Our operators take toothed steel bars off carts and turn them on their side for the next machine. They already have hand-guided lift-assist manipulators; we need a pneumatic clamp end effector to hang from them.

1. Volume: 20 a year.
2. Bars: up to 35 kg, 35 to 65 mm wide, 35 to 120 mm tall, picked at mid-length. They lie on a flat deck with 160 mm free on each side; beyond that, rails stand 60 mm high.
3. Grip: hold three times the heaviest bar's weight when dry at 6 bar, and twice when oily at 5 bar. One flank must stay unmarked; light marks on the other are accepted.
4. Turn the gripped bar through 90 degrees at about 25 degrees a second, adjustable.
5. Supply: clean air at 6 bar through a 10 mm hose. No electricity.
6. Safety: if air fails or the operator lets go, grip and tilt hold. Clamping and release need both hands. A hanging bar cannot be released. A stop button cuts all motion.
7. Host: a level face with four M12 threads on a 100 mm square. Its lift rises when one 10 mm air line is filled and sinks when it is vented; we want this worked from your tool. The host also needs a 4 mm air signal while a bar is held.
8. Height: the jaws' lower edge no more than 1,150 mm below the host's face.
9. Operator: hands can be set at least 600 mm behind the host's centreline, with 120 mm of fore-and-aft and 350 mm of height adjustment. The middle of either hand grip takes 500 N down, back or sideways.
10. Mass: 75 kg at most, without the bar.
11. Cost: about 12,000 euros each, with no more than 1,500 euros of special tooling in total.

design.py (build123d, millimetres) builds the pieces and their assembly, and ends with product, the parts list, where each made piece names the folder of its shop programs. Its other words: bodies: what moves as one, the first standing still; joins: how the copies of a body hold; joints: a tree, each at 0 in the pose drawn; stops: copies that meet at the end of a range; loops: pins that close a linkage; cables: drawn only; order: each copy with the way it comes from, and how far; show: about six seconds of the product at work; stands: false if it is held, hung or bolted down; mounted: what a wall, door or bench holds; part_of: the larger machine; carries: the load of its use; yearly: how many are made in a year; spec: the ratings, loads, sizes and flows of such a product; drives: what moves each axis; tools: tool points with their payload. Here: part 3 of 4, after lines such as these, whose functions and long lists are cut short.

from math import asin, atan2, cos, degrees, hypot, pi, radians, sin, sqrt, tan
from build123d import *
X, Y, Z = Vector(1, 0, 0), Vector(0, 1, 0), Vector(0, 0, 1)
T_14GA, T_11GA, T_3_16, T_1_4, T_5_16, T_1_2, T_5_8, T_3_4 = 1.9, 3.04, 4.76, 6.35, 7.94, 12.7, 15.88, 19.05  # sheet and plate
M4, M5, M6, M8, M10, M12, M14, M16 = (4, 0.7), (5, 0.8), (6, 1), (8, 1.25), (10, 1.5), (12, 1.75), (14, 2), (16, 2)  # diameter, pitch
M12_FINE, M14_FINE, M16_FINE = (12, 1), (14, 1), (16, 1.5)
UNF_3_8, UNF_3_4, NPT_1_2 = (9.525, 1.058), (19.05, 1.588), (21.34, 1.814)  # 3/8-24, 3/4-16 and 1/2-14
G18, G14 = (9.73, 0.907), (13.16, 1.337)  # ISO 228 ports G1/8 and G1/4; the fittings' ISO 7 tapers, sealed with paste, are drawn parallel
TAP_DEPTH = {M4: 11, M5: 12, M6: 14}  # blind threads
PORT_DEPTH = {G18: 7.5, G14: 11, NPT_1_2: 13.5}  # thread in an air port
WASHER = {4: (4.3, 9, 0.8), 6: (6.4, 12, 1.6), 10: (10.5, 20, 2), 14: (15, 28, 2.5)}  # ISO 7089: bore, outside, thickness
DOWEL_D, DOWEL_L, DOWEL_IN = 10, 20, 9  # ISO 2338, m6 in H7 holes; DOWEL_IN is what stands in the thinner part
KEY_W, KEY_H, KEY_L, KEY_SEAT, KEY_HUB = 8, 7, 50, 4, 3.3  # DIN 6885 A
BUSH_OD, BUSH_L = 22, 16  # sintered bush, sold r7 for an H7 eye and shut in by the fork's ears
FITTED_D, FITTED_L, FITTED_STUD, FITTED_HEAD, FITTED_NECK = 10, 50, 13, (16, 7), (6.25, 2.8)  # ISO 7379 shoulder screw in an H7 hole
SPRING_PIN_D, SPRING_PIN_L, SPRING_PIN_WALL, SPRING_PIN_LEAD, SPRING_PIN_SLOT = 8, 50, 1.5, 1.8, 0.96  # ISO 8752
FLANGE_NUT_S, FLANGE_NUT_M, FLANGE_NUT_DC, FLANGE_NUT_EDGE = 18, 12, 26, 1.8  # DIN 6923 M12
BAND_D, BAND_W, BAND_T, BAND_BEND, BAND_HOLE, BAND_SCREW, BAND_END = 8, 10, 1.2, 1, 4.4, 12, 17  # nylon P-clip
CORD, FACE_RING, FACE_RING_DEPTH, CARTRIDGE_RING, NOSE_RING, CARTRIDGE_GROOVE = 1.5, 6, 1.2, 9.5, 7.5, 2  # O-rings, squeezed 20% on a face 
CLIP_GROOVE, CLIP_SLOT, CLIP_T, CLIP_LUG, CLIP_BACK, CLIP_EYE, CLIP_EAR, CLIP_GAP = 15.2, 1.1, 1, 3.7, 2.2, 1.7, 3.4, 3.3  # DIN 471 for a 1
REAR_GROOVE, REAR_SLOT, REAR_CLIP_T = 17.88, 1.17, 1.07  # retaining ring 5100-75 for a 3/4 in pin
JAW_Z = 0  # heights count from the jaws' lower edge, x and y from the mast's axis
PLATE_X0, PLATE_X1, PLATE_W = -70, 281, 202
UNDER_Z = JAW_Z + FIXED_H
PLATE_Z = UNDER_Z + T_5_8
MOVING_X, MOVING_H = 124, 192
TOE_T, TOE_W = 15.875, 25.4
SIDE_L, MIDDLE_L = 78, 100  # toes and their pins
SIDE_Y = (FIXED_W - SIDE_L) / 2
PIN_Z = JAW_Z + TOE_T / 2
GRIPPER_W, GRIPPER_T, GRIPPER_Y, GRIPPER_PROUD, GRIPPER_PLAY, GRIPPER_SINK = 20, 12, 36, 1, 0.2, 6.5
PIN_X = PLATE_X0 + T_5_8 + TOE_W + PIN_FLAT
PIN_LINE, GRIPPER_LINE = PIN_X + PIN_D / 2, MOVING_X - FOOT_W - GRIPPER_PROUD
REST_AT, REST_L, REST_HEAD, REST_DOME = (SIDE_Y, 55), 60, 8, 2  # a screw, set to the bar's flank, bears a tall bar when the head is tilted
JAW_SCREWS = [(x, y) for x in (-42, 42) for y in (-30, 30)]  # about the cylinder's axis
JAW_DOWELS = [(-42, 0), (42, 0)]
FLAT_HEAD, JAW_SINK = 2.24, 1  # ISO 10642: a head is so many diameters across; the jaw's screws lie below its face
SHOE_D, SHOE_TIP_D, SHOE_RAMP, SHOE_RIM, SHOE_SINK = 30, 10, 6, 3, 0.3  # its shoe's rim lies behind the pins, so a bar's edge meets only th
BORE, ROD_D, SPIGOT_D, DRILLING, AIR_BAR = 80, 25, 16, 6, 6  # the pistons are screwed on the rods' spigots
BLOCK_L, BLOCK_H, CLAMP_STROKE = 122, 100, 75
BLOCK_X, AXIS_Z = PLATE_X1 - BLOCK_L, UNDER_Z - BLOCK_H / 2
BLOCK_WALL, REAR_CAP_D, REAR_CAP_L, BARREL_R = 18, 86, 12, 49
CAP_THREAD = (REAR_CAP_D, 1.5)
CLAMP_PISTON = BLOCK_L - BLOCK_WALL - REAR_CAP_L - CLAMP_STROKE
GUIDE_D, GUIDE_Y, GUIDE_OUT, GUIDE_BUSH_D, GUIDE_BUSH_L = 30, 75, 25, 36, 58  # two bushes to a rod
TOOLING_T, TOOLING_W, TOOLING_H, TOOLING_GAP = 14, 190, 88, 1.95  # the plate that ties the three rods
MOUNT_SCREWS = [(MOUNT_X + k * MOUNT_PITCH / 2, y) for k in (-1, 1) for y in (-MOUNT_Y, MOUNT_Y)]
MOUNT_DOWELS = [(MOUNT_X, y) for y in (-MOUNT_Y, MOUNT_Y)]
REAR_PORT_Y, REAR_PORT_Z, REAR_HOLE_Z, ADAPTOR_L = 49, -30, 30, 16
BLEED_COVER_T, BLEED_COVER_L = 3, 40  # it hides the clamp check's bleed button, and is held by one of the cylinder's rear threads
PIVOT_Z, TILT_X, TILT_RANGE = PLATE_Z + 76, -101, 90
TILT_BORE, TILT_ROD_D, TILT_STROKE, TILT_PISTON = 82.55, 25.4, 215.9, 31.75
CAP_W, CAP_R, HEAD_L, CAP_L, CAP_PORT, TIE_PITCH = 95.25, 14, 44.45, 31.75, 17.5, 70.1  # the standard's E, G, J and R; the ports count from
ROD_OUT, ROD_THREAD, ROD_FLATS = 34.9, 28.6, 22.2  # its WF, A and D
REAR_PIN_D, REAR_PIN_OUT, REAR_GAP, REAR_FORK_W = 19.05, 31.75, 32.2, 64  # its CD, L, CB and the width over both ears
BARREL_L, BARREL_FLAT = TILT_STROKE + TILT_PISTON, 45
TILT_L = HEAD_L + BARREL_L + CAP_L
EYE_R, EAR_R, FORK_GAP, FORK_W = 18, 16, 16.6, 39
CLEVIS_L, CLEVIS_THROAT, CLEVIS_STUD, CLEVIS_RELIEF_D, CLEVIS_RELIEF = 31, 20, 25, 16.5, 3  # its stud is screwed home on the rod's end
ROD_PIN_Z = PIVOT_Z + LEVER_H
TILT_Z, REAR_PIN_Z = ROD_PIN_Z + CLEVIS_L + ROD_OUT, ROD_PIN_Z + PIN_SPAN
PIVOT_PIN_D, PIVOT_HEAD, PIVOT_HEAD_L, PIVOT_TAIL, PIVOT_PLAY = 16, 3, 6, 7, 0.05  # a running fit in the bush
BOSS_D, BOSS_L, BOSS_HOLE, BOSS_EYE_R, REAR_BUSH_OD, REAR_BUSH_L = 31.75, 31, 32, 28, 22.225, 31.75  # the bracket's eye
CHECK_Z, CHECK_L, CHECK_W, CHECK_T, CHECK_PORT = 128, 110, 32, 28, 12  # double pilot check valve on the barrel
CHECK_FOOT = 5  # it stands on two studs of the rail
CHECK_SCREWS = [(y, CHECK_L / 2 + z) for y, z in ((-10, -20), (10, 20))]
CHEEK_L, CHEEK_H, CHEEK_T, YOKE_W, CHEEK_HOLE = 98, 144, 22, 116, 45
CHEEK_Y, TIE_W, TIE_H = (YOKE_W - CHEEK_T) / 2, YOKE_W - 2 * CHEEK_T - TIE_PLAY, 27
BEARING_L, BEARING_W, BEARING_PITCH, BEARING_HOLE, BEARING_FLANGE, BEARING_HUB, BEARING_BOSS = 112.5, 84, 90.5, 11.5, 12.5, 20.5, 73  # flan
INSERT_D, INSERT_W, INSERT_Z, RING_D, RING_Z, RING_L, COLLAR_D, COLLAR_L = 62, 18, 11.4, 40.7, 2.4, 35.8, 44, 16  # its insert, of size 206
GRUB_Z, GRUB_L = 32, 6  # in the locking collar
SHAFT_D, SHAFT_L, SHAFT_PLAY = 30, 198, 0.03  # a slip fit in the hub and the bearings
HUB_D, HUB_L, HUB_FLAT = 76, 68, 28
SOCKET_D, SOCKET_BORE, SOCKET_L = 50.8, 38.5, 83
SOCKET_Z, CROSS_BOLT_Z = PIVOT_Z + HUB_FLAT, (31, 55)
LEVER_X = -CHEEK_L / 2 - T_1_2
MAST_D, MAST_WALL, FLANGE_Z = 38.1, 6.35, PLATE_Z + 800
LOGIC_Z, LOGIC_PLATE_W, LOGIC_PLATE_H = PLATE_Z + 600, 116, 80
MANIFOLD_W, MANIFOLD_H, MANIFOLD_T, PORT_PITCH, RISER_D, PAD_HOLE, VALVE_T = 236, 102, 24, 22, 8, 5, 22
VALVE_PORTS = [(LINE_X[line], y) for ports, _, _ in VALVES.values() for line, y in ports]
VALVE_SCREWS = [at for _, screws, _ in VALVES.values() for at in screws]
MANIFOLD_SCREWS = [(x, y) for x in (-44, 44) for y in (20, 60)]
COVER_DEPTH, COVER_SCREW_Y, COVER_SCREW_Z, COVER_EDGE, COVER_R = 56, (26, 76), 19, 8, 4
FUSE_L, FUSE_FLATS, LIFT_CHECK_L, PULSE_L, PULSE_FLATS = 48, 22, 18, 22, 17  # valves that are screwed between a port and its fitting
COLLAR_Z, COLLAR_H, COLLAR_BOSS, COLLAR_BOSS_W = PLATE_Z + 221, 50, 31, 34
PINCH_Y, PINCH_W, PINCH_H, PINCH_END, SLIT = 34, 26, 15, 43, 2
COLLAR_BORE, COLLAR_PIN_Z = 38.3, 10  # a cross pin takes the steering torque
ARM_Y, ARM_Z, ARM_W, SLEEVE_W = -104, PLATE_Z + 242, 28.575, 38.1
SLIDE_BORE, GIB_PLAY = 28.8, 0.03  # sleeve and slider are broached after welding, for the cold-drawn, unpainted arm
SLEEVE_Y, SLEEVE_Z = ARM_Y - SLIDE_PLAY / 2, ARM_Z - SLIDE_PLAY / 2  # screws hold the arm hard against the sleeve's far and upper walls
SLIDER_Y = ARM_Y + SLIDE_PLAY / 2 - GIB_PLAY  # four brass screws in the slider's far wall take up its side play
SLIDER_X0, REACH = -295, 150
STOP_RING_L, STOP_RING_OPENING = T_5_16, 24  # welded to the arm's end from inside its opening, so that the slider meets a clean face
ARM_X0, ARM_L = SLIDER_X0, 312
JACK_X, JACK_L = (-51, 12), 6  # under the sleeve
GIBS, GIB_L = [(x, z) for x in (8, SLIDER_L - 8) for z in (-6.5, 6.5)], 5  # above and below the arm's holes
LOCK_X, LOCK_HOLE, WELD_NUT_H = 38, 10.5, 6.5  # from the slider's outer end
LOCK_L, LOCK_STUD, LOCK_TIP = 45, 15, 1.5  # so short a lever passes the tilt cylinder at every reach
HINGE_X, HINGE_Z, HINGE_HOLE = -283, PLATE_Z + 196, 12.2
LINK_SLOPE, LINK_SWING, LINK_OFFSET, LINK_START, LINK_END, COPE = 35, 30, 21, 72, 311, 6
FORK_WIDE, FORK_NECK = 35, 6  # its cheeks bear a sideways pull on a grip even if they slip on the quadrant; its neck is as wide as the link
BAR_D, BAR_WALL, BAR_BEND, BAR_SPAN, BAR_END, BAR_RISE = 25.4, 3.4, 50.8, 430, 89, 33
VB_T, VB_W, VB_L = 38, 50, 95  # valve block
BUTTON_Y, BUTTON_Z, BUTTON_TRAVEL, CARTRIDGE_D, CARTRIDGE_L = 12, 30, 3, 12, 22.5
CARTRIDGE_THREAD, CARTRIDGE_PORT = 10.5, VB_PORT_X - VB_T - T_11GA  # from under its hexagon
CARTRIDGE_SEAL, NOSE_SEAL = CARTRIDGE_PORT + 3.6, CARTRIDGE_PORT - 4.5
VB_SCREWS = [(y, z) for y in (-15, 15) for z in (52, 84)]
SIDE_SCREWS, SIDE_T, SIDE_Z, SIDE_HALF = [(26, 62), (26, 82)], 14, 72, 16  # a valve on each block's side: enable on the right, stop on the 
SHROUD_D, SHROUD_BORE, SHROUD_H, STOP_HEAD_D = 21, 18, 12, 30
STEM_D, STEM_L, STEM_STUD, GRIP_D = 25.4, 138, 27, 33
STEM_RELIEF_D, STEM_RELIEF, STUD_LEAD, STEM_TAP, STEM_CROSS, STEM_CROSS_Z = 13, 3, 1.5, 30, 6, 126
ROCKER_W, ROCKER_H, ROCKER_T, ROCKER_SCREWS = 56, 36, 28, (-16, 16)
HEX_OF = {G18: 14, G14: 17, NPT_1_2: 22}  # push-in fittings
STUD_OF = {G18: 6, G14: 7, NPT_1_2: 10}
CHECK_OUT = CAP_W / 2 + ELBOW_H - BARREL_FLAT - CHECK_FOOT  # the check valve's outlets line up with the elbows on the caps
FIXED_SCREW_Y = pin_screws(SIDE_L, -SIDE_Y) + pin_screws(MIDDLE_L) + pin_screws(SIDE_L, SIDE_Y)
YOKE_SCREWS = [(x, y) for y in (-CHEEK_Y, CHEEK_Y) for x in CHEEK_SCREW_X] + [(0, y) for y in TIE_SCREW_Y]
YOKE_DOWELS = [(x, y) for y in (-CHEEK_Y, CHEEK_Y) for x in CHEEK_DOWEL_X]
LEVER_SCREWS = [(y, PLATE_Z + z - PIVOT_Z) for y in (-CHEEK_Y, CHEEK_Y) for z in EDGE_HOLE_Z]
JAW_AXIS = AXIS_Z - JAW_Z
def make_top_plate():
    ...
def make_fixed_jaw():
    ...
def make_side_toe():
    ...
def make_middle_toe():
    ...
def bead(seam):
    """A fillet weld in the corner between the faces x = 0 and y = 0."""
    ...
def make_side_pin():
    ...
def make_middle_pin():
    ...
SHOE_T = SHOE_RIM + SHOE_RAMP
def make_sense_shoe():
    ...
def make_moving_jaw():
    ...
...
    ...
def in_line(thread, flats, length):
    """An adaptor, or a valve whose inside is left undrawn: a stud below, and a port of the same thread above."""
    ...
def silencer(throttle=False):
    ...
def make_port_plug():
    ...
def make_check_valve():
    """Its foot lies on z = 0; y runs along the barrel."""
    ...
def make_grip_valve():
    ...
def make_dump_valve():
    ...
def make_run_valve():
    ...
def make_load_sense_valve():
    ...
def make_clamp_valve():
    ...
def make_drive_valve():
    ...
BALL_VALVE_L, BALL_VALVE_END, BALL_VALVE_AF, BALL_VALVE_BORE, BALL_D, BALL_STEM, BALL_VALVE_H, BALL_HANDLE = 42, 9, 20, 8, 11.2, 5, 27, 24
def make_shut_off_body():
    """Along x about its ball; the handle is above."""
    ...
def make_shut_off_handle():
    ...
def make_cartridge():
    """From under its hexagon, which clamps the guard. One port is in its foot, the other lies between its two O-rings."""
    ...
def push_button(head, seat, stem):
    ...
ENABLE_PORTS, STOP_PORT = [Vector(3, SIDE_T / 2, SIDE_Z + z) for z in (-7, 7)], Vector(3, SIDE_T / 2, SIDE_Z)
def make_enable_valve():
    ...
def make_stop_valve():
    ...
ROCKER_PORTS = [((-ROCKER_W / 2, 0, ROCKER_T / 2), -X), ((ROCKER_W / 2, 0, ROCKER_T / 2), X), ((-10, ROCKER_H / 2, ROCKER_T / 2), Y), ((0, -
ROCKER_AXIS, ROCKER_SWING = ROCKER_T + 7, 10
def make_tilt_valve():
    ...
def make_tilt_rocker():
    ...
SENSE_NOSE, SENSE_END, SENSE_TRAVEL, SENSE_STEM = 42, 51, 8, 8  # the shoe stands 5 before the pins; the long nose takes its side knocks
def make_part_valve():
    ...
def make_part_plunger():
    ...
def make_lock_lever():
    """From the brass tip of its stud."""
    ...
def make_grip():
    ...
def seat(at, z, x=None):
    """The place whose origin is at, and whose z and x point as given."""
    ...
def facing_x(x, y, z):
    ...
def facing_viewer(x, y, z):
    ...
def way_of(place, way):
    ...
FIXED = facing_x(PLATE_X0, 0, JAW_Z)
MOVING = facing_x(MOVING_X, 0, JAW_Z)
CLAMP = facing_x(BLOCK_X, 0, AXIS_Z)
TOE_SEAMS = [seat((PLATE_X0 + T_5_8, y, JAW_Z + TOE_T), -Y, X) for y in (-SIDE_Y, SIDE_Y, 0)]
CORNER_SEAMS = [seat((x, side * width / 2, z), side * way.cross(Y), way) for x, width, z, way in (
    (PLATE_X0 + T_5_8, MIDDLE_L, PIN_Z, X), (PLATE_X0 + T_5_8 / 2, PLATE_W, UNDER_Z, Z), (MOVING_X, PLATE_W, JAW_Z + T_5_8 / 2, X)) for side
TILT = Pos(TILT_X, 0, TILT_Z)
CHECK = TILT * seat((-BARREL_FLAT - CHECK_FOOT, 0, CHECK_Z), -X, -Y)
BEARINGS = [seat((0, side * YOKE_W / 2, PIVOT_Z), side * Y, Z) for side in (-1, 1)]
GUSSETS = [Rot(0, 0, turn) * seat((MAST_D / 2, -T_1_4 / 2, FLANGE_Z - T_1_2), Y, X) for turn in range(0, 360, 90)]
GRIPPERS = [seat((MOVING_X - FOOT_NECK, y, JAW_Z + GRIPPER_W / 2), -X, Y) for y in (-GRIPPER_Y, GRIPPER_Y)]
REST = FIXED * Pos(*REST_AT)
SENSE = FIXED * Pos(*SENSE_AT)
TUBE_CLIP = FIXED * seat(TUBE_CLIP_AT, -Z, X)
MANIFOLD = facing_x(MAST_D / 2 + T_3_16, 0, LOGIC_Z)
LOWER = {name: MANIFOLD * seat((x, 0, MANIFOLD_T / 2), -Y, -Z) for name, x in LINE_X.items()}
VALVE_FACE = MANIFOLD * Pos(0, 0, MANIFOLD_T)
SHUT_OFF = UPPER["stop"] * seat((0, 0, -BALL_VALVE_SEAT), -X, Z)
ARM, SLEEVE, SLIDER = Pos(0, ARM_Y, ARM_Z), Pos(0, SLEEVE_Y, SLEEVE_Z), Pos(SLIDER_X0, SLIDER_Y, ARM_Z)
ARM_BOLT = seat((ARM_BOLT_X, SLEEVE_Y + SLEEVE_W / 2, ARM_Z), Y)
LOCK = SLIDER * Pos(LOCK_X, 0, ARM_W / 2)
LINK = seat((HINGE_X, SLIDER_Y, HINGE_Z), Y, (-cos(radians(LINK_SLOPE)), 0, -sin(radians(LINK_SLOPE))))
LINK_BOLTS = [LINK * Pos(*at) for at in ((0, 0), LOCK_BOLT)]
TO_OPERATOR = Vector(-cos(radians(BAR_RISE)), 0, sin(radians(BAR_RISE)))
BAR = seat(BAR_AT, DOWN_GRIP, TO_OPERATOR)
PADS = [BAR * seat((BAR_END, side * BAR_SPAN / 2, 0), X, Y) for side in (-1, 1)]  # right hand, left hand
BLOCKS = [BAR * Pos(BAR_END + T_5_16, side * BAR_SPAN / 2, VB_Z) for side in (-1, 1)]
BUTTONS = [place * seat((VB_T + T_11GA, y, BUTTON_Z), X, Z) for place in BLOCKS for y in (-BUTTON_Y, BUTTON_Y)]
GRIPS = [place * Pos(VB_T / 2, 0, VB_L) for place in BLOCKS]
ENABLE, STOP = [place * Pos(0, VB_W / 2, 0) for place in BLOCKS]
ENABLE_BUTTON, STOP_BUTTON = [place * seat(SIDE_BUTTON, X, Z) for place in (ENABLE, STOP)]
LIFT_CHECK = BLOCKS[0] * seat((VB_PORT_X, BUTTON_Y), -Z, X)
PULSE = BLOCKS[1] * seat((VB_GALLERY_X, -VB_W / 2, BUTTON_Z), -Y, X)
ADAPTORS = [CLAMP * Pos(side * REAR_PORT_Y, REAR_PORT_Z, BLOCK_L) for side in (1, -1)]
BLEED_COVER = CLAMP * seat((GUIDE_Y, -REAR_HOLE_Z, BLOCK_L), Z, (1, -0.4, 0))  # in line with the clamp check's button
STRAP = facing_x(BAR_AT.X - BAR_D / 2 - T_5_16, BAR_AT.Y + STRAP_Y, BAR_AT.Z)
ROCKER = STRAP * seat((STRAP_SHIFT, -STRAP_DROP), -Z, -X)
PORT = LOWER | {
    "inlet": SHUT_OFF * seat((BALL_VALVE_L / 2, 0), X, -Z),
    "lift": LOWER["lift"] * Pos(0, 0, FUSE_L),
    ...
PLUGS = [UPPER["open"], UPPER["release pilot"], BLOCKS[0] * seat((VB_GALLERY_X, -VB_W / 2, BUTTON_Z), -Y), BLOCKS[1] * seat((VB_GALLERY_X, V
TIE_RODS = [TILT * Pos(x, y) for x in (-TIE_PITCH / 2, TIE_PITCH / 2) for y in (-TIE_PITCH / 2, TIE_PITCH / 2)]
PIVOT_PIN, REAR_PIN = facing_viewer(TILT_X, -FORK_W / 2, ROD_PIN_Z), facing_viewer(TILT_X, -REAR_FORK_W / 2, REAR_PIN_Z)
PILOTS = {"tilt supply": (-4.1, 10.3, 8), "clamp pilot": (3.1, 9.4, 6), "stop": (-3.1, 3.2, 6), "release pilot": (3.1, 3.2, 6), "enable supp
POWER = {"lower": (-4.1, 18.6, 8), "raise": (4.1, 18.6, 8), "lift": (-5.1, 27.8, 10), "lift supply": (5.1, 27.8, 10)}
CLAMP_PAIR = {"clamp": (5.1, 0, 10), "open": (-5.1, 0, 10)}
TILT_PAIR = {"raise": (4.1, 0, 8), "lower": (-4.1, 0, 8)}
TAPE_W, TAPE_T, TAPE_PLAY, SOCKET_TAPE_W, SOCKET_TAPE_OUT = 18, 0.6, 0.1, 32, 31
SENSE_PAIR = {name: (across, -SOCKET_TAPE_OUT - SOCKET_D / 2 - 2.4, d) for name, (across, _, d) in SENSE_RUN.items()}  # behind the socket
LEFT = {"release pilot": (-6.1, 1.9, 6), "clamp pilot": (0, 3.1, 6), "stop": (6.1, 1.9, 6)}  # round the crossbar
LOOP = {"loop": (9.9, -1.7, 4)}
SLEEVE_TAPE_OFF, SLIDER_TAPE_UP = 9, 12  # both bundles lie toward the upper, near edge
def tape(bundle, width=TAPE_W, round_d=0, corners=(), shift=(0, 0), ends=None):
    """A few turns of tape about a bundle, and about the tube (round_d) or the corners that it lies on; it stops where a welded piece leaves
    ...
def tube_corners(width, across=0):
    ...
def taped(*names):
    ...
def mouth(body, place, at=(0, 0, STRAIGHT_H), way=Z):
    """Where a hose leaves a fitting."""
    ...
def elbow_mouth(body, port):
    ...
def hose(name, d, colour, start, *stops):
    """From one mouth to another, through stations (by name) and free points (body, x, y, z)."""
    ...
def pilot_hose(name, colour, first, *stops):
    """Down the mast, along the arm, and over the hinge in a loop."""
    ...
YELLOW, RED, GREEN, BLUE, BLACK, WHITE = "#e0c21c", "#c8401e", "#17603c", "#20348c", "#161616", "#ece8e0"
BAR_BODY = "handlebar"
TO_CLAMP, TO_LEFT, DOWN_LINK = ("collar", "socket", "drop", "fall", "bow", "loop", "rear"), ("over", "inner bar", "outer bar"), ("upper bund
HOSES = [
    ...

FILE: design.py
    pilot_hose("tilt supply", YELLOW, (46, -43, 724), (BAR_BODY, -497, -147, 319), (BAR_BODY, -515, -228, 328), (BAR_BODY, -503, -298, 337), (BAR_BODY, -510, -346, 305),
               (BAR_BODY, -552, -352, 241), elbow_mouth(BAR_BODY, "rocker supply")),
    pilot_hose("stop", RED, (38, -39, 714), *TO_LEFT, (BAR_BODY, -593, 107, 234), (BAR_BODY, -627, 129, 218), mouth(BAR_BODY, STOP, STOP_PORT, -X)),
    pilot_hose("enable supply", BLACK, (54, -30, 701), (BAR_BODY, -508, -186, 283), (BAR_BODY, -572, -209, 266), (BAR_BODY, -627, -274, 229), mouth(BAR_BODY, ENABLE, ENABLE_PORTS[0], -X)),
    pilot_hose("clamp pilot", YELLOW, (44, 18, 730), *TO_LEFT, (BAR_BODY, -569, 108, 289), (BAR_BODY, -587, 105, 339), mouth(BAR_BODY, PORT["left clamp"])),
    pilot_hose("release pilot", GREEN, (42, 16, 715), *TO_LEFT, (BAR_BODY, -564, 102, 292), (BAR_BODY, -578, 104, 316), mouth(BAR_BODY, PORT["left release"])),
    hose("loop", 4, WHITE, mouth(BAR_BODY, ENABLE, ENABLE_PORTS[1], -X), (BAR_BODY, -634, -265, 223), (BAR_BODY, -584, -180, 242), (BAR_BODY, -579, -102, 241), "inner bar",
         (BAR_BODY, -583, 49, 215), (BAR_BODY, -607, 57, 161), (BAR_BODY, -658, 35, 162), (BAR_BODY, -687, 36, 200), elbow_mouth(BAR_BODY, "left feed")),
    hose("lift supply", 10, YELLOW, elbow_mouth("mast", "lift supply"), ("mast", -66, -84, 777, (-0.9, -0.1, -0.45)), ("slider", -284, -157, 600, (-0.4, 0.25, -0.9)),
         *DOWN_LINK, (BAR_BODY, -461, -171, 255), "sag", "rise", (BAR_BODY, -511, -297, 307, (-0.55, -0.25, 0.8)), mouth(BAR_BODY, PORT["right supply"])),
    hose("lift", 10, BLACK, elbow_mouth("mast", "lift"), ("mast", -219, 94, 782, (-0.95, -0.3, 0.05)), ("slider", -337, -127, 663, (0.35, -0.85, -0.4)),
         *DOWN_LINK, (BAR_BODY, -476, -176, 239), "sag", "rise", (BAR_BODY, -587, -282, 310), elbow_mouth(BAR_BODY, "right lift")),
    hose("raise", 8, BLUE, elbow_mouth("tilt barrel", "check raise"), "check", "turn", *DOWN_LINK, "crossbar",
         (BAR_BODY, -576, -264, 266), (BAR_BODY, -581, -280, 243), elbow_mouth(BAR_BODY, "rocker raise")),
    hose("lower", 8, BLACK, elbow_mouth("tilt barrel", "check lower"), ("tilt barrel", -218, -63, 642), "check", "turn", *DOWN_LINK, "crossbar",
         (BAR_BODY, -566, -261, 277), (BAR_BODY, -571, -279, 253), mouth(BAR_BODY, PORT["rocker lower"])),
    hose("front link", 8, BLACK, mouth("tilt barrel", PORT["check front"]), elbow_mouth("tilt barrel", "front cap")),
    hose("rear link", 8, BLUE, mouth("tilt barrel", PORT["check rear"]), elbow_mouth("tilt barrel", "rear cap")),
]


def at_ports(shape, *names):
    return [PORT[name] * shape for name in names]


def at_all(places, shape):
    return [place * shape for place in places]


if __name__ == "__main__":
    dowel, cartridge, button, m6x16 = make_dowel(), make_cartridge(), push_button(16, 4, 18), cap_screw(6, 16)
    fixed_screws = [FIXED * seat((y, TOE_T / 2), -Z) for y in FIXED_SCREW_Y]
    clamp_piston, tilt_piston = CLAMP * Pos(0, 0, BLOCK_WALL + CLAMP_STROKE), TILT * Pos(0, 0, TILT_PISTON_Z)
    assembly = Compound(children=[
        Pos(0, 0, SOCKET_Z) * make_mast(),  # Mast-1
        Pos(0, 0, FLANGE_Z - T_1_2) * make_mast_flange(),  # Mast flange-1
        *at_all(GUSSETS, make_gusset()),  # Gusset
        facing_viewer(TILT_X, T_5_8 / 2, REAR_PIN_Z) * make_cylinder_bracket(),  # Cylinder bracket-1
        facing_viewer(TILT_X, BOSS_L / 2, REAR_PIN_Z) * make_eye_boss(),  # Eye boss-1
        facing_x(MAST_D / 2, 0, LOGIC_Z) * make_logic_plate(),  # Logic plate-1
        Pos(0, 0, SOCKET_Z) * make_socket(),  # Socket-1
        facing_viewer(0, 0, PIVOT_Z) * make_hub(),  # Hub-1
        *at_all([facing_x(SOCKET_D / 2 - FITTED_L, 0, SOCKET_Z + z) for z in CROSS_BOLT_Z], make_shoulder_screw()),  # Cross bolt
        *at_all([seat((-SOCKET_D / 2, 0, SOCKET_Z + z), -X, Y) for z in CROSS_BOLT_Z], locking_nut(8)),  # M8 locking nut
        facing_viewer(0, 0, PIVOT_Z) * make_shaft(),  # Shaft-1
        facing_x(SHAFT_D / 2 - KEY_SEAT, 0, PIVOT_Z) * make_key(),  # Key-1
        facing_x(HUB_D / 2, 0, PIVOT_Z) * set_screw(10, 20),  # Hub set screw-1
        *at_all([seat((0, side * HUB_L / 2, PIVOT_Z), side * Y) for side in (-1, 1)], make_spacer()),  # Spacer
        *at_all(BEARINGS, make_bearing_inner_ring()),  # Bearing inner ring
        *at_all([place * seat(((SHAFT_D - SHAFT_PLAY) / 2 + GRUB_L, 0, GRUB_Z), X) for place in BEARINGS], set_screw(6, GRUB_L)),  # Collar screw
        *at_all(BEARINGS, make_bearing_outer_ring()),  # Bearing outer ring
        *at_all(BEARINGS, make_bearing_housing()),  # Bearing housing
        *at_all([place * Pos(side * BEARING_PITCH / 2, 0, BEARING_FLANGE) for place in BEARINGS for side in (-1, 1)], cap_screw(10, 30)),  # Bearing screw

        Pos(0, 0, UNDER_Z) * make_top_plate(),  # Top plate-1
        FIXED * make_fixed_jaw(),  # Fixed jaw-1
        *at_all([FIXED * Pos(y, TOE_T / 2, T_5_8) for y in (-SIDE_Y, SIDE_Y)], make_side_toe()),  # Side toe
        FIXED * Pos(0, TOE_T / 2, T_5_8) * make_middle_toe(),  # Middle toe-1
        *at_all(TOE_SEAMS[:2], bead(SIDE_L)),  # Side toe weld
        TOE_SEAMS[2] * bead(MIDDLE_L),  # Middle toe weld-1
        *at_all(CORNER_SEAMS, bead(T_5_8)),  # Corner weld
        *at_all([seat((PIN_X, y, PIN_Z), Y, X) for y in (-SIDE_Y, SIDE_Y)], make_side_pin()),  # Side pin
        seat((PIN_X, 0, PIN_Z), Y, X) * make_middle_pin(),  # Middle pin-1
        *at_all(GRIPPERS, make_gripper()),  # Gripper
        *at_all([place * Pos(0, 0, GRIPPER_T - GRIPPER_SINK) for place in GRIPPERS], cap_screw(5, 16)),  # Gripper screw
        *at_all(fixed_screws, washer(6)),  # Pin washer
        *at_all([place * Pos(0, 0, WASHER[6][2]) for place in fixed_screws], cap_screw(6, 50)),  # Pin screw
        REST * Pos(0, 0, PIN_LINE - PLATE_X0 - REST_HEAD) * make_rest_screw(),  # Rest screw-1
        REST * Pos(0, 0, T_5_8) * thin_nut(12),  # Rest nut-1
        MOVING * make_moving_jaw(),  # Moving jaw-1
        Pos(MOVING_X, 0, JAW_Z) * make_foot(),  # Foot-1
        *at_all([MOVING * seat((x, JAW_AXIS + y, JAW_SINK), -Z) for x, y in JAW_SCREWS], flat_screw(12, 30)),  # Jaw screw
        *at_all([MOVING * Pos(x, JAW_AXIS + y, T_3_4 + DOWEL_IN - DOWEL_L) for x, y in JAW_DOWELS], dowel),  # Jaw dowel
        *at_all([Pos(x, y, UNDER_Z + DOWEL_IN - DOWEL_L) for x, y in MOUNT_DOWELS], dowel),  # Mount dowel
        *at_all([Pos(x, y, PLATE_Z) for x, y in MOUNT_SCREWS], washer(14)),  # Mount washer
        *at_all([Pos(x, y, PLATE_Z + WASHER[14][2]) for x, y in MOUNT_SCREWS], cap_screw(14, 40)),  # Mount screw
        *at_all([facing_viewer(0, y + CHEEK_T / 2, PIVOT_Z) for y in (-CHEEK_Y, CHEEK_Y)], make_cheek()),  # Cheek
        Pos(0, 0, PLATE_Z) * make_tie_block(),  # Tie block-1
        *at_all([Pos(x, y, PLATE_Z - DOWEL_IN) for x, y in YOKE_DOWELS], dowel),  # Yoke dowel
        *at_all([seat((x, y, UNDER_Z), -Z) for x, y in YOKE_SCREWS if x], cap_screw(10, 35)),  # Yoke screw
        *at_all([seat((x, y, UNDER_Z), -Z) for x, y in YOKE_SCREWS if not x], cap_screw(10, 30)),  # Yoke middle screw
        facing_x(LEVER_X, 0, PIVOT_Z) * make_lever_plate(),  # Lever plate-1
        facing_viewer(0, T_5_8 / 2, PIVOT_Z) * make_lever_lug(),  # Lever lug-1
        *at_all([seat((LEVER_X, y, PIVOT_Z + z), -X) for y, z in LEVER_SCREWS], cap_screw(10, 30)),  # Lever screw
        SENSE * make_part_valve(),  # Part valve-1
        SENSE * make_part_plunger(),  # Part plunger-1
        SENSE * Pos(0, 0, SENSE_END) * make_sense_shoe(),  # Sense shoe-1
        SENSE * Pos(0, 0, SENSE_END + SHOE_T - SHOE_SINK) * flat_screw(4, 16),  # Shoe screw-1
        SENSE * Pos(0, 0, T_5_8) * thin_nut(12),  # Part valve nut-1
        TUBE_CLIP * make_tube_clip(),  # Tube clip-1
        TUBE_CLIP * Pos(BAND_SCREW, 0, BAND_LEGS) * washer(4),  # Clip washer-1
        TUBE_CLIP * Pos(BAND_SCREW, 0, BAND_LEGS + WASHER[4][2]) * cap_screw(4, 10),  # Clip screw-1

        CLAMP * make_clamp_body(),  # Clamp body-1
        CLAMP * Pos(0, 0, BLOCK_L - REAR_CAP_L) * make_clamp_rear_cap(),  # Clamp rear cap-1
        CLAMP * Pos(0, 0, BLOCK_L - REAR_CAP_L + 1.5) * make_cap_seal(),  # Clamp cap seal-1
        CLAMP * rod_seal(ROD_D),  # Clamp rod seal-1
        CLAMP * rod_bush(ROD_D),  # Clamp rod bush-1
        *at_all([CLAMP * Pos(x, 0, z) for x in (-GUIDE_Y, GUIDE_Y) for z in (0, BLOCK_L - GUIDE_BUSH_L - 1)], make_guide_bush()),  # Guide bush
        clamp_piston * piston(BORE, CLAMP_PISTON),  # Clamp piston-1
        clamp_piston * piston_seal(BORE),  # Clamp piston seal-1
        clamp_piston * wear_band(BORE),  # Clamp wear band-1
        CLAMP * make_clamp_rod(),  # Clamp rod-1
        *at_all([CLAMP * Pos(x, 0) for x in (-GUIDE_Y, GUIDE_Y)], make_guide_rod()),  # Guide rod
        CLAMP * Pos(0, 0, TOOLING_FACE) * make_tooling_plate(),  # Tooling plate-1
        *at_all([CLAMP * Pos(x, 0, TOOLING_FACE) for x in (-GUIDE_Y, 0, GUIDE_Y)], make_rod_screw()),  # Rod screw

        TILT * make_tilt_front_cap(),  # Tilt front cap-1
        TILT * Pos(0, 0, HEAD_L) * make_tilt_barrel(),  # Tilt barrel-1
        TILT * make_tilt_rear_cap(),  # Tilt rear cap-1

        *at_all([TILT * Pos(0, 0, z) for z in (HEAD_L - 1, TILT_L - CAP_L + 1)], make_barrel_seal()),  # Barrel seal
        *at_all(TIE_RODS, make_tie_rod()),  # Tie rod
        *at_all(TIE_RODS + [place * seat((0, 0, TILT_L), -Z) for place in TIE_RODS], make_tie_nut()),  # Tie nut
        TILT * Pos(0, 0, -GLAND_OUT) * rod_seal(TILT_ROD_D),  # Tilt rod seal-1
        TILT * Pos(0, 0, -GLAND_OUT) * rod_bush(TILT_ROD_D),  # Tilt rod bush-1
        tilt_piston * piston(TILT_BORE, TILT_PISTON),  # Tilt piston-1
        tilt_piston * piston_seal(TILT_BORE),  # Tilt piston seal-1
        tilt_piston * wear_band(TILT_BORE),  # Tilt wear band-1
        TILT * make_tilt_rod(),  # Tilt rod-1
        Pos(TILT_X, 0, ROD_PIN_Z) * make_rod_clevis(),  # Rod clevis-1
        facing_viewer(TILT_X, BUSH_L / 2, ROD_PIN_Z) * plain_bush(PIVOT_PIN_D, BUSH_OD, BUSH_L),  # Eye bush-1
        PIVOT_PIN * make_pivot_pin(),  # Pivot pin-1
        PIVOT_PIN * Pos(0, 0, -FORK_W - CLIP_PLAY - CLIP_SLOT) * circlip(CLIP_GROOVE, CLIP_T),  # Circlip-1
        facing_viewer(TILT_X, REAR_BUSH_L / 2, REAR_PIN_Z) * plain_bush(REAR_PIN_D, REAR_BUSH_OD, REAR_BUSH_L),  # Rear bush-1
        REAR_PIN * headed_pin(REAR_PIN_D, REAR_FORK_W, REAR_GROOVE, REAR_SLOT),  # Rear pin-1
        REAR_PIN * Pos(0, 0, -REAR_FORK_W - CLIP_PLAY - REAR_SLOT) * circlip(REAR_GROOVE, REAR_CLIP_T),  # Rear circlip-1
        CHECK * make_check_valve(),  # Double check valve-1
        *at_all([CHECK * Pos(-y, z, CHECK_T - 4) for y, z in CHECK_SCREWS], cap_screw(5, 30)),  # Check valve screw

        MANIFOLD * make_manifold(),  # Manifold-1
        *at_all([MANIFOLD * seat((*at, -T_3_16), -Z) for at in MANIFOLD_SCREWS], m6x16),  # Manifold screw
        *at_all([MANIFOLD * Pos(*at, MANIFOLD_T - FACE_RING_DEPTH / 2) for at in VALVE_PORTS], o_ring(FACE_RING)),  # Valve ring
        VALVE_FACE * make_dump_valve(),  # Dump valve-1
        VALVE_FACE * make_drive_valve(),  # Drive valve-1
        VALVE_FACE * make_clamp_valve(),  # Clamp valve-1
        VALVE_FACE * make_run_valve(),  # Run valve-1
        VALVE_FACE * make_grip_valve(),  # Grip valve-1
        VALVE_FACE * make_load_sense_valve(),  # Load-sense valve-1
        *at_all([VALVE_FACE * Pos(*at, VALVE_T) for at in VALVE_SCREWS], cap_screw(4, 30)),  # Valve screw
        MANIFOLD * seat((0, MANIFOLD_H / 2, COVER_DEPTH), -Z, -X) * make_logic_cover(),  # Logic cover-1
        *at_all([MANIFOLD * seat((side * (MANIFOLD_W / 2 + T_14GA), y, COVER_SCREW_Z), side * X) for side in (-1, 1) for y in COVER_SCREW_Y], cap_screw(4, 10)),  # Cover screw
        SHUT_OFF * make_shut_off_body(),  # Shut-off valve-1
        SHUT_OFF * make_shut_off_handle(),  # Shut-off handle-1
        LOWER["lift"] * in_line(G14, FUSE_FLATS, FUSE_L),  # Hose fuse-1

        Pos(0, 0, COLLAR_Z) * make_mast_collar(),  # Mast collar-1
        *at_all([facing_x(PINCH_W / 2, PINCH_Y, COLLAR_Z + z) for z in PINCH_Z], cap_screw(8, 25)),  # Pinch screw
        facing_x(SPRING_PIN_L / 2, 0, COLLAR_Z + COLLAR_PIN_Z) * Rot(0, 0, 90) * make_spring_pin(),  # Collar pin-1
        facing_viewer(0, -COLLAR_BOSS, ARM_Z) * make_stub(),  # Stub-1
        SLEEVE * make_arm_sleeve(),  # Arm sleeve-1
        ARM * make_arm(),  # Arm-1
        ARM * facing_x(ARM_X0 - STOP_RING_L, 0, 0) * make_stop_ring(),  # Stop ring-1
        ARM_BOLT * washer(10),  # Arm washer-1
        ARM_BOLT * Pos(0, 0, WASHER[10][2]) * cap_screw(10, 35),  # Arm bolt-1
        *at_all([seat((x, SLEEVE_Y, ARM_Z - ARM_W / 2 - JACK_L), -Z) for x in JACK_X], set_screw(6, JACK_L)),  # Jack screw
        SLIDER * make_slider(),  # Slider-1
        *at_all([seat((SLIDER_X0 + x, ARM_Y + ARM_W / 2 + GIB_PLAY + GIB_L, ARM_Z + z), Y) for x, z in GIBS], set_screw(5, GIB_L)),  # Gib screw
        SLIDER * Pos(LOCK_X, 0, SLEEVE_W / 2) * nut(8, 14, WELD_NUT_H),  # Weld nut-1
        LOCK * make_lock_lever(),  # Lock lever-1
        facing_viewer(HINGE_X, SLIDER_Y + T_1_2 / 2, HINGE_Z) * make_quadrant(),  # Quadrant-1
        LINK * make_link_fork(),  # Link fork-1
        *at_all([place * seat((0, 0, -FORK_WIDE / 2), -Z) for place in LINK_BOLTS], cap_screw(12, 50)),  # Link bolt
        *at_all([place * Pos(0, 0, FORK_WIDE / 2) for place in LINK_BOLTS], make_flange_nut()),  # Link nut
        LINK * Pos(0, LINK_OFFSET) * make_link(),  # Link-1
        BAR * make_crossbar(),  # Crossbar-1
        *at_all(PADS, make_handle_bracket()),  # Handle bracket
        *at_all(BLOCKS, make_valve_block()),  # Valve block
        *at_all([place * seat((-T_5_16, y, z), -X) for place in BLOCKS for y, z in VB_SCREWS], cap_screw(6, 20)),  # Block screw
        *at_all([place * seat((VB_T, 0, BUTTON_Z), X, Y) for place in BLOCKS], make_button_guard()),  # Button guard
        *at_all(BUTTONS[:2], cartridge),  # Lift cartridge
        *at_all(BUTTONS[:2], button),  # Lift button
        *at_all(BUTTONS[2:], cartridge),  # Pilot cartridge
        *at_all(BUTTONS[2:], button),  # Pilot button
        *at_all([place * Pos(0, 0, CARTRIDGE_SEAL) for place in BUTTONS], o_ring(CARTRIDGE_RING)),  # Cartridge ring
        *at_all([place * Pos(0, 0, NOSE_SEAL) for place in BUTTONS], o_ring(NOSE_RING)),  # Nose ring
        *at_all(GRIPS, make_grip_stem()),  # Grip stem
        *at_all(GRIPS, make_grip()),  # Grip
        ENABLE * make_enable_valve(),  # Enable valve-1
        ENABLE_BUTTON * push_button(13, 0, 12),  # Enable button-1
        STOP * make_stop_valve(),  # Stop valve-1
        STOP_BUTTON * push_button(STOP_HEAD_D, 0, 12),  # Stop button-1
        *at_all([place * seat((x, SIDE_T, z), Y) for place in (ENABLE, STOP) for x, z in SIDE_SCREWS], cap_screw(4, 20)),  # Side valve screw
        LIFT_CHECK * in_line(G18, HEX_OF[G18], LIFT_CHECK_L),  # Lift check-1
        PULSE * in_line(G18, PULSE_FLATS, PULSE_L),  # Pulse valve-1
        STRAP * make_valve_strap(),  # Valve strap-1
        ROCKER * make_tilt_valve(),  # Tilt valve-1
        ROCKER * Pos(0, 0, ROCKER_AXIS) * make_tilt_rocker(),  # Tilt rocker-1
        *at_all([ROCKER * seat((x, 0, -T_5_16), -Z) for x in ROCKER_SCREWS], m6x16),  # Tilt valve screw

        *at_ports(straight(G14, 10), "clamp", "open"),  # Main fitting
        *at_ports(straight(G18, 10), "right supply"),  # Lift fitting
        *at_ports(straight(G18, 8), "tilt supply", "check front", "check rear", "rocker lower"),  # Tilt fitting
        *at_ports(straight(G18, 6), "stop", "clamp pilot", "release pilot", "left clamp", "left release"),  # Pilot fitting
        *at_ports(straight(G18, 4), "enable supply", "part present"),  # Signal fitting
        *at_ports(elbow(G14, 10), "inlet", "host lift", "lift"),  # Main elbow
        *at_ports(elbow(G18, 10), "right lift"),  # Lift elbow
        *at_ports(elbow(G18, 8), "check lower", "check raise", "rocker raise", "rocker supply"),  # Tilt elbow
        *at_ports(elbow(G18, 4), "host signal", "left feed"),  # Signal elbow
        *at_ports(elbow(G14, 10, throttle=True), "lift supply"),  # Lift flow control
        *at_ports(elbow(NPT_1_2, 8, throttle=True), "front cap", "rear cap"),  # Tilt flow control
        *at_all(ADAPTORS, in_line(G14, HEX_OF[G14], ADAPTOR_L)),  # Port adaptor
        *at_ports(elbow(G14, 10, throttle=True, pilot=Y), "cylinder clamp"),  # Clamp check
        *at_ports(elbow(G14, 10, pilot=-Y), "cylinder open"),  # Open elbow
        BLEED_COVER * make_bleed_cover(),  # Bleed cover-1
        BLEED_COVER * Pos(0, 0, BLEED_COVER_T) * cap_screw(10, 16),  # Bleed cover screw-1
        *at_ports(silencer(throttle=True), "right exhaust"),  # Down throttle
        *at_ports(silencer(), "rocker exhaust"),  # Silencer
        *at_all(PLUGS, make_port_plug()),  # Port plug
        *at_all(taped("pilots", "hump"), tape(PILOTS)),  # Pilot tape
        *at_all(taped("sleeve"), tape(PILOTS, corners=tube_corners(SLEEVE_W, -SLEEVE_TAPE_OFF), ends=(-SLEEVE_W / 2 - SLEEVE_TAPE_OFF, -SLEEVE_W / 2))),  # Sleeve tape
        *at_all(taped("link"), tape(PILOTS, corners=tube_corners(ARM_W))),  # Link tape
        *at_all(taped("slider"), tape(PILOTS, corners=tube_corners(SLEEVE_W, SLIDER_TAPE_UP), ends=(SLEEVE_W / 2 + SLIDER_TAPE_UP, -SLEEVE_W / 2))),  # Slider tape
        *at_all(taped("upper bundle", "lower bundle"), tape(PILOTS | POWER)),  # Bundle tape
        *at_all([place * Pos(0, 0, -SOCKET_TAPE_W / 2) for place in taped("socket")], tape(CLAMP_PAIR | SENSE_PAIR, SOCKET_TAPE_W, SOCKET_D, shift=(0, -SOCKET_TAPE_OUT))),  # Socket tape
        *at_all(taped("collar", "loop", "rear", "sag", "rise", "fall"), tape(CLAMP_PAIR)),  # Main tape
        *at_all(taped("check", "turn", "crossbar"), tape(TILT_PAIR)),  # Tilt tape
        *at_all(taped("inner bar"), tape(LEFT | LOOP, round_d=BAR_D, shift=(0, -BAR_D / 2))),  # Inner bar tape
        *at_all(taped("outer bar"), tape(LEFT, round_d=BAR_D, shift=(0, -BAR_D / 2))),  # Outer bar tape
    ])


# ================================================================ the product
STEEL, ALUMINIUM, ALLOY = "structural steel S355", "aluminium 6061-T6", "alloy steel 42CrMo4"
DARK, GREY, BLACK_STEEL, BRIGHT, PALE, SCREW_BLUE = "#453d36 paint", "#77787c paint", "#222226 paint", "bright steel", "aluminium", "#4f7fc0 paint"
PHOSPHATED = "#453d36 phosphated steel"
GUIDED = "guided air cylinder 80 x 75, two 30 mm rods in bronze bushes, rear ports, 3016 N at 6 bar"
TILTING = "NFPA air cylinder 3-1/4 x 8-1/2 in, profile barrel, MP1 rear clevis, 1 in rod with 3/4-16 female end, cushioned both ends, 3211 N at 6 bar"
UNIT = "two-bolt flange bearing unit FLCTE30, shaft 30, bolts 90.5 apart, with locking collar"
FORCE, TILT_FORCE = [round(AIR_BAR / 10 * pi * bore**2 / 4) for bore in (BORE, TILT_BORE)]
PAYLOAD, NARROWEST = 35, 35  # kg, and the width of the narrowest bar that it is rated for
PIN_ARM, BUSH_FRICTION, SEAL_LOSS = AXIS_Z - PIN_Z, 0.1, 0.05
GRIP_STROKE = GRIPPER_LINE - PIN_LINE - NARROWEST
GUIDE_SPAN = 2 / 3 * (BLOCK_L + GUIDE_OUT - GRIP_STROKE)  # between the centres of pressure on a guide rod, which is drawn furthest out on that bar
SQUEEZE_N = round(FORCE * (1 - SEAL_LOSS) / (1 + 2 * BUSH_FRICTION * PIN_ARM / GUIDE_SPAN))  # what the seals and guides leave at the pins: 1951 N
# Both jaws' friction counts, as the grippers' flat faces take the bar's rolling moment. Oily (0.1 on the pins) and at 5 bar, they still hold 2.4 times the payload.
PIN_FRICTION, TOOTH_FRICTION = 0.15, 0.4
HOLDING = round(3 * PAYLOAD * 9.81 / (PIN_FRICTION + TOOTH_FRICTION))  # the squeeze that holds three times the payload
LIFTING = "2/2 push-button cartridge air valve M14 x 1, closed at rest, flow either way, spring return, 10 bar"
PILOTING = "3/2 push-button cartridge air valve M14 x 1, closed at rest, vents at its stem, spring return, 10 bar"
ROCKING = "4/3 rocker air valve G1/8, both outlets vented at centre, spring centred, between guard walls"
SENSING = "3/2 plunger air valve, M12 x 1 x 42 nose, plunger tapped M4, push-in ports, spring return, switches at 3 of 8 mm"
ENABLING = "3/2 shrouded push-button air valve with 4 mm push-in ports, spring return"
STOPPING = "2/2 emergency stop air valve with 6 mm push-in port, red mushroom head, latches open, pull to reset"
ISOLATING = "3/2 lock-out mini ball valve G1/4, male to female, vents its outlet when shut, padlock eye, 15 bar"
GRIP_AT = [PIN_LINE + 25, 0, PIN_Z]  # the middle of a 50 mm bar


def made(name, material, finish, *threads):
    return {name: {"folder": name.lower().replace(" ", "_"), "material": material, "finish": finish} | ({"threads": list(threads)} if threads else {})}


def bought(name, what, material=None, finish=None, grams=None, *threads, flexible=False):
    facts = {"bought": what, "material": material, "finish": finish, "grams": grams, "threads": list(threads), "flexible": flexible}
    return {name: {key: value for key, value in facts.items() if value}}


def thread(size, at, along, length, male=False):
    return {"male": male, "d": size[0], "pitch": size[1], "from": list(Vector(at)), "to": list(Vector(at) + Vector(along) * length)}


def fitting(name, what, size, finish, grams):
    return bought(name, what, "brass", finish, grams, thread(size, (0, 0), -Z, STUD_OF[size], True))


def screwed_between(name, what, size, length, material, finish, grams):
    return bought(name, what, material, finish, grams, thread(size, (0, 0), -Z, STUD_OF[size], True), thread(size, (0, 0, length), -Z, PORT_DEPTH[size]))


def each(name, count, first=1):
    return [f"{name}-{k}" for k in range(first, first + count)]


def one(*names):
    return [name + "-1" for name in names]


def put(copies, way=None, travel=60):
    return {"put": [copies] if isinstance(copies, str) else copies} | ({"from": [round(v, 4) for v in Vector(way)], "travel": travel} if way else {})


def group(name, steps, way, travel):
    return [{"group": name, "steps": steps}, put("@" + name, way, travel)]


def screw_in(copy, port):
    return put(copy, way_of(PORT[port], Z), 20)


def cartridges(kind, before):
    """The two valves of one block, each with its O-rings rolled on."""
    return [step for k in (1, 2) for step in group(f"{kind.lower()} valve {k}", [
        put([f"{kind} cartridge-{k}", f"{kind} button-{k}"]), *[put(f"{seal} ring-{before + k}", -TO_OPERATOR, 15) for seal in ("Cartridge", "Nose")]], TO_OPERATOR, 40)]


def joint(name, kind, on, moves, at, axis, span=None, **more):
    return {"name": name, "type": kind, "on": on, "moves": moves, "at": list(Vector(at)), "axis": list(Vector(axis))} | ({"range": span} if span else {}) | more


ROD_TAP = thread(M10, (0, 0, TOOLING_BACK), Z, ROD_TAP_L)
PIECES = {
    **made("Mast", STEEL, GREY), **made("Mast flange", STEEL, GREY), **made("Gusset", STEEL, GREY), **made("Cylinder bracket", STEEL, GREY), **made("Eye boss", STEEL, GREY),
    **made("Logic plate", STEEL, GREY),
    **made("Socket", STEEL, GREY), **made("Hub", STEEL, BLACK_STEEL), **made("Shaft", ALLOY, BRIGHT), **made("Spacer", STEEL, "blackened steel"),
    **made("Top plate", STEEL, DARK), **made("Fixed jaw", STEEL, DARK), **made("Side toe", STEEL, DARK), **made("Middle toe", STEEL, DARK),
    **made("Moving jaw", STEEL, DARK), **made("Foot", STEEL, DARK), **made("Side pin", ALLOY, BRIGHT), **made("Middle pin", ALLOY, BRIGHT),
    **made("Sense shoe", STEEL, "blackened steel"), **made("Bleed cover", ALUMINIUM, PALE),
    **made("Cheek", ALUMINIUM, PALE), **made("Tie block", ALUMINIUM, PALE),
    **made("Lever plate", STEEL, DARK), **made("Lever lug", STEEL, DARK),
    **made("Rod clevis", STEEL, "blackened steel", thread(UNF_3_4, (0, 0, CLEVIS_L + CLEVIS_RELIEF), Z, CLEVIS_STUD - CLEVIS_RELIEF, True)),
    **made("Pivot pin", ALLOY, "blackened steel"), **made("Manifold", ALUMINIUM, PALE), **made("Logic cover", "aluminium 5052-H32", PALE),
    **made("Mast collar", STEEL, BLACK_STEEL), **made("Stub", STEEL, DARK), **made("Arm sleeve", STEEL, DARK), **made("Arm", STEEL, PHOSPHATED),
    **made("Stop ring", STEEL, PHOSPHATED), **made("Slider", STEEL, DARK), **made("Quadrant", STEEL, DARK), **made("Link fork", STEEL, DARK),
    **made("Link", STEEL, DARK), **made("Crossbar", STEEL, BLACK_STEEL), **made("Handle bracket", STEEL, BLACK_STEEL), **made("Valve strap", STEEL, BLACK_STEEL),
    **made("Valve block", ALUMINIUM, PALE, thread(M16, (VB_T / 2, 0, VB_L), -Z, STEM_TAP)), **made("Button guard", STEEL, BLACK_STEEL),
    **made("Grip stem", ALUMINIUM, PALE, thread(M16, (0, 0, -STEM_RELIEF), -Z, STEM_STUD - STEM_RELIEF, True)),

    **bought("Mount screw", "ISO4762 M14x40", finish=SCREW_BLUE), **bought("Mount washer", "ISO7089 M14", finish=SCREW_BLUE),
    **bought("Bearing screw", "ISO4762 M10x30", finish=SCREW_BLUE), **bought("Lever screw", "ISO4762 M10x30", finish=SCREW_BLUE),
    **bought("Yoke screw", "ISO4762 M10x35", finish=SCREW_BLUE), **bought("Yoke middle screw", "ISO4762 M10x30", finish=SCREW_BLUE),
    **bought("Jaw screw", "ISO10642 M12x30"), **bought("Gripper screw", "ISO4762 M5x16"), **bought("Shoe screw", "ISO10642 M4x16"),
    **bought("M8 locking nut", "ISO7040 M8"), **bought("Hub set screw", "ISO4026 M10x20"),
    **bought("Pin screw", "ISO4762 M6x50"), **bought("Pin washer", "ISO7089 M6"), **bought("Rest nut", "ISO4035 M12"), **bought("Part valve nut", "ISO4035 M12x1", finish="blackened steel"),
    **bought("Jaw dowel", "ISO2338 10x20"), **bought("Mount dowel", "ISO2338 10x20"), **bought("Yoke dowel", "ISO2338 10x20"),
    **bought("Jack screw", "ISO4026 M6x6"), **bought("Gib screw", "ISO4026 M5x5", "brass", "brass"), **bought("Arm washer", "ISO7089 M10"),
    **bought("Check valve screw", "ISO4762 M5x30"), **bought("Manifold screw", "ISO4762 M6x16"),
    **bought("Valve screw", "ISO4762 M4x30"), **bought("Cover screw", "ISO4762 M4x10"), **bought("Pinch screw", "ISO4762 M8x25", finish="blackened steel"),
    **bought("Arm bolt", "ISO4762 M10x35"), **bought("Link bolt", "ISO4762 M12x50"), **bought("Clip screw", "ISO4762 M4x10"), **bought("Bleed cover screw", "ISO4762 M10x16"), **bought("Clip washer", "ISO7089 M4"),
    **bought("Valve ring", "ORING 6x1.5", "rubber NBR"), **bought("Cartridge ring", "ORING 9.5x1.5", "rubber NBR"), **bought("Nose ring", "ORING 7.5x1.5", "rubber NBR"),
    **bought("Block screw", "ISO4762 M6x20", finish="blackened steel"), **bought("Side valve screw", "ISO4762 M4x20"), **bought("Tilt valve screw", "ISO4762 M6x16", finish="blackened steel"),
    **bought("Cross bolt", "shoulder screw 10 x 50, M8, ISO 7379, 12.9", "alloy steel 12.9", "blackened steel", 45.1, thread(M8, (0, 0, -FITTED_NECK[1]), -Z, FITTED_STUD - FITTED_NECK[1], True)),
    **bought("Link nut", "serrated flange nut M12, class 8, zinc plated, DIN 6923", "steel, class 8", "zinc steel", 22.3, thread(M12, (0, 0), Z, FLANGE_NUT_M)),
    **bought("Collar pin", "slotted spring pin ISO 8752 8 x 50, heavy duty, 42.76 kN", "spring steel", "oiled spring steel", 11.2),
    **bought("Tube clip", "nylon P-clip 8 mm, 10 wide, M4, black", "PA6", "black plastic", 0.75, flexible=True),
    **bought("Key", "parallel key DIN6885 A 8 x 7 x 50, steel C45", "steel C45", BRIGHT, 21),
    **bought("Circlip", "shaft circlip DIN 471 16 x 1, groove 15.2 x 1.1", "spring steel", "blackened spring steel", 0.8, flexible=True),
    **bought("Eye bush", "sintered bronze bush 16 x 22 x 16", "sintered bronze SINT-A50, oil-soaked", "bronze", 19),
    **bought("Rear bush", "sintered bronze bush 3/4 x 7/8 x 1-1/4 in", "sintered bronze SINT-A50, oil-soaked", "bronze", 22),
    **bought("Rear pin", "clevis pin 3/4 in for an NFPA MP1 mount, headed and grooved, hardened", "hardened shaft steel", "zinc steel", 180),
    **bought("Rear circlip", "external retaining ring 5100-75 for a 3/4 in shaft, groove 17.88 x 1.17", "spring steel", "blackened spring steel", 1, flexible=True),
    **bought("Weld nut", "hexagon weld nut DIN 929 M8", "mild steel S235", DARK, 6, thread(M8, (0, 0), Z, WELD_NUT_H)),
    **bought("Gripper", "square gripper 20 x 20 x 12 with pointed diamond teeth, counterbored for M5, hardened to 60 HRC", "hardened tool steel", "blackened steel", 29),
    **bought("Rest screw", "rest screw M12 x 60 with hardened, domed head", "hardened steel", "blackened steel", 62, thread(M12, (0, 0), -Z, REST_L, True)),
    **bought("Bearing housing", UNIT, "cast iron", "zinc steel", 400), **bought("Bearing outer ring", UNIT, "bearing steel 100Cr6 with rubber seals", "blackened steel", 170),
    **bought("Bearing inner ring", UNIT, "bearing steel 100Cr6", "blackened steel", 180, thread(M6, (SHAFT_D / 2, 0, GRUB_Z), X, (COLLAR_D - SHAFT_D) / 2)),
    **bought("Collar screw", "ISO4026 M6x6", finish="blackened steel"),
    **bought("Lock lever", "flat clamping lever M8 x 15 with brass tip, lever 45 mm", "steel", BLACK_STEEL, 42, thread(M8, (0, 0, LOCK_TIP), Z, LOCK_STUD - LOCK_TIP, True)),
    **bought("Grip", "rubber hand grip for a 25.4 mm bar, 143 long", "rubber", "black rubber", 65),

    **bought("Clamp body", GUIDED, "aluminium", "anodised aluminium", 3200,
             *[thread(M14, (y, BLOCK_H / 2, x - BLOCK_X), -Y, 26) for x, y in MOUNT_SCREWS], thread(CAP_THREAD, (0, 0, BLOCK_L), -Z, REAR_CAP_L - 5),
             thread(M10, (GUIDE_Y, -REAR_HOLE_Z, BLOCK_L), -Z, 14),
             *[thread(G14, (side * REAR_PORT_Y, REAR_PORT_Z, BLOCK_L), -Z, PORT_DEPTH[G14]) for side in (-1, 1)]),
    **bought("Clamp rear cap", GUIDED, "aluminium", "#101010 paint", 140, thread(CAP_THREAD, (0, 0, 5), Z, REAR_CAP_L - 6, True)),
    **bought("Clamp cap seal", GUIDED, "rubber NBR", "black rubber", 1),
    **bought("Clamp rod seal", GUIDED, "polyurethane rubber", "blue rubber", 2), **bought("Clamp rod bush", GUIDED, "bronze", "bronze", 25),
    **bought("Guide bush", GUIDED, "bronze", "bronze", 130), **bought("Clamp piston", GUIDED, "aluminium", PALE, 190, thread(M16_FINE, (0, 0), Z, CLAMP_PISTON)),
    **bought("Clamp piston seal", GUIDED, "rubber NBR", "black rubber", 7), **bought("Clamp wear band", GUIDED, "acetal (POM)", "white plastic", 3),
    **bought("Clamp rod", GUIDED, "chromed steel C45", "chrome", 380, ROD_TAP, thread(M16_FINE, (0, 0, BLOCK_WALL + CLAMP_STROKE), Z, CLAMP_PISTON - 1, True)),
    **bought("Guide rod", GUIDED, "hardened shaft steel", "chrome", 815, ROD_TAP),
    **bought("Rod screw", GUIDED, "steel", "blackened steel", 20, thread(M10, (0, 0, ROD_SCREW_L), -Z, ROD_SCREW_L - 5, True)),
    **bought("Tooling plate", GUIDED, "steel", "blackened steel", 1730, *[thread(M12, at, Z, TOOLING_T) for at in JAW_SCREWS]),

    **bought("Tilt front cap", TILTING, "aluminium", "#1c1e28 paint", 960, thread(NPT_1_2, (-CAP_W / 2, 0, FRONT_PORT_Z), X, PORT_DEPTH[NPT_1_2])),
    **bought("Tilt rear cap", TILTING, "aluminium", "#1c1e28 paint", 820, thread(NPT_1_2, (-CAP_W / 2, 0, REAR_CAP_PORT_Z), X, PORT_DEPTH[NPT_1_2])),
    **bought("Tilt barrel", TILTING, "aluminium", "polished aluminium", 1300,
             *[thread(M5, (-BARREL_FLAT - CHECK_FOOT, y, CHECK_Z + z - HEAD_L), X, CHECK_FOOT + 2.5) for y, z in CHECK_SCREWS]),
    **bought("Barrel seal", TILTING, "rubber NBR", "black rubber", 1), **bought("Tie nut", TILTING, "steel", "zinc steel", 9, thread(UNF_3_8, (0, 0, 4), Z, TIE_NUT_L - 4)),
    **bought("Tie rod", TILTING, "steel", "zinc steel", 175, thread(UNF_3_8, (0, 0, 4), Z, 16, True), thread(UNF_3_8, (0, 0, TILT_L - 4), -Z, 16, True)),
    **bought("Tilt rod seal", TILTING, "polyurethane rubber", "blue rubber", 2), **bought("Tilt rod bush", TILTING, "bronze", "bronze", 25),
    **bought("Tilt piston", TILTING, "aluminium", PALE, 410, thread(M16_FINE, (0, 0), Z, TILT_PISTON)), **bought("Tilt piston seal", TILTING, "rubber NBR", "black rubber", 7),
    **bought("Tilt wear band", TILTING, "acetal (POM)", "white plastic", 3),
    **bought("Tilt rod", TILTING, "chromed steel C45", "chrome", 1150, thread(UNF_3_4, (0, 0, -ROD_OUT), Z, ROD_THREAD),
             thread(M16_FINE, (0, 0, TILT_PISTON_Z), Z, TILT_PISTON - 1, True)),

    **bought("Double check valve", "double pilot-operated air check valve G1/8 with two bleed buttons, 10 bar", "aluminium", "anodised aluminium", 240,
             *[thread(G18, at, way, PORT_DEPTH[G18]) for at, way in (((0, 0, CHECK_OUT), Y), ((0, CHECK_L, CHECK_OUT), -Y), ((0, CHECK_PORT, CHECK_T), -Z), ((0, CHECK_L - CHECK_PORT, CHECK_T), -Z))]),
    **bought("Dump valve", "3/2 dump valve, held open by a bled pilot line, for a manifold, 10 bar", "aluminium", "anodised aluminium", 125),
    **bought("Drive valve", "3/2 air valve, closed at rest, opened by either of two air pilots, for a manifold, 10 bar", "aluminium", "anodised aluminium", 140),
    **bought("Clamp valve", "5/2 air valve, double air pilot, with exhaust throttle, for a manifold, 10 bar", "aluminium", "anodised aluminium", 155),
    **bought("Run valve", "pilot-operated air check valve, opened by either of two air pilots, for a manifold, 10 bar", "aluminium", "anodised aluminium", 125),
    **bought("Grip valve", "3/2 differential pressure sequence valve, closed at rest, set to 4.5 bar, for a manifold", "aluminium", "anodised aluminium", 55),
    **bought("Load-sense valve", "3/2 pressure sequence valve, open at rest, adjustable 1 to 6 bar, for a manifold", "aluminium", "anodised aluminium", 70),
    **bought("Shut-off valve", ISOLATING, "brass", "nickel", 64, thread(G14, (-BALL_VALVE_L / 2, 0), X, BALL_VALVE_END, True), thread(G14, (BALL_VALVE_L / 2, 0), -X, BALL_VALVE_END)),
    **bought("Shut-off handle", ISOLATING, "aluminium", "red paint", 7),
    **screwed_between("Hose fuse", "hose-burst valve R1/4, male to female, shuts at 500 l/min, 18 bar", G14, FUSE_L, "aluminium", PALE, 40),
    **screwed_between("Lift check", "non-return valve R1/8, female to male, 10 bar", G18, LIFT_CHECK_L, "brass", "brass", 17),
    **screwed_between("Pulse valve", "adjustable pulse valve R1/8, female to male: shuts after 4 s until its inlet is vented", G18, PULSE_L, "aluminium", PALE, 16),
    **screwed_between("Port adaptor", "adaptor R1/4, male to female, 16 long", G14, ADAPTOR_L, "brass", "brass", 22),
    **bought("Lift cartridge", LIFTING, "brass", "nickel", 22, thread(M14_FINE, (0, 0), -Z, CARTRIDGE_THREAD, True)), **bought("Lift button", LIFTING, "acetal (POM)", "black plastic", 3),
    **bought("Pilot cartridge", PILOTING, "brass", "nickel", 22, thread(M14_FINE, (0, 0), -Z, CARTRIDGE_THREAD, True)), **bought("Pilot button", PILOTING, "acetal (POM)", "black plastic", 3),
    **bought("Enable valve", ENABLING, "aluminium", BLACK_STEEL, 38), **bought("Enable button", ENABLING, "acetal (POM)", "black plastic", 2),
    **bought("Stop valve", STOPPING, "aluminium", BLACK_STEEL, 35), **bought("Stop button", STOPPING, "acetal (POM)", "red plastic", 7),

    **bought("Tilt valve", ROCKING, "aluminium", BLACK_STEEL, 150,
             *[thread(G18, at, -way, PORT_DEPTH[G18]) for at, way in ROCKER_PORTS], *[thread(M6, (x, 0), Z, 10) for x in ROCKER_SCREWS]),
    **bought("Tilt rocker", ROCKING, "acetal (POM)", "black plastic", 12),
    **bought("Part valve", SENSING, "aluminium", BLACK_STEEL, 60, thread(M12_FINE, (0, 0), Z, SENSE_NOSE, True)),
    **bought("Part plunger", SENSING, "stainless steel", BRIGHT, 19, thread(M4, (0, 0, SENSE_END), -Z, TAP_DEPTH[M4])),
    **fitting("Main fitting", "push-in fitting R1/4 taper, 10 mm tube", G14, "nickel", 20), **fitting("Lift fitting", "push-in fitting R1/8 taper, 10 mm tube", G18, "brass", 16),
    **fitting("Tilt fitting", "push-in fitting R1/8 taper, 8 mm tube", G18, "nickel", 13), **fitting("Pilot fitting", "push-in fitting R1/8 taper, 6 mm tube", G18, "nickel", 11),
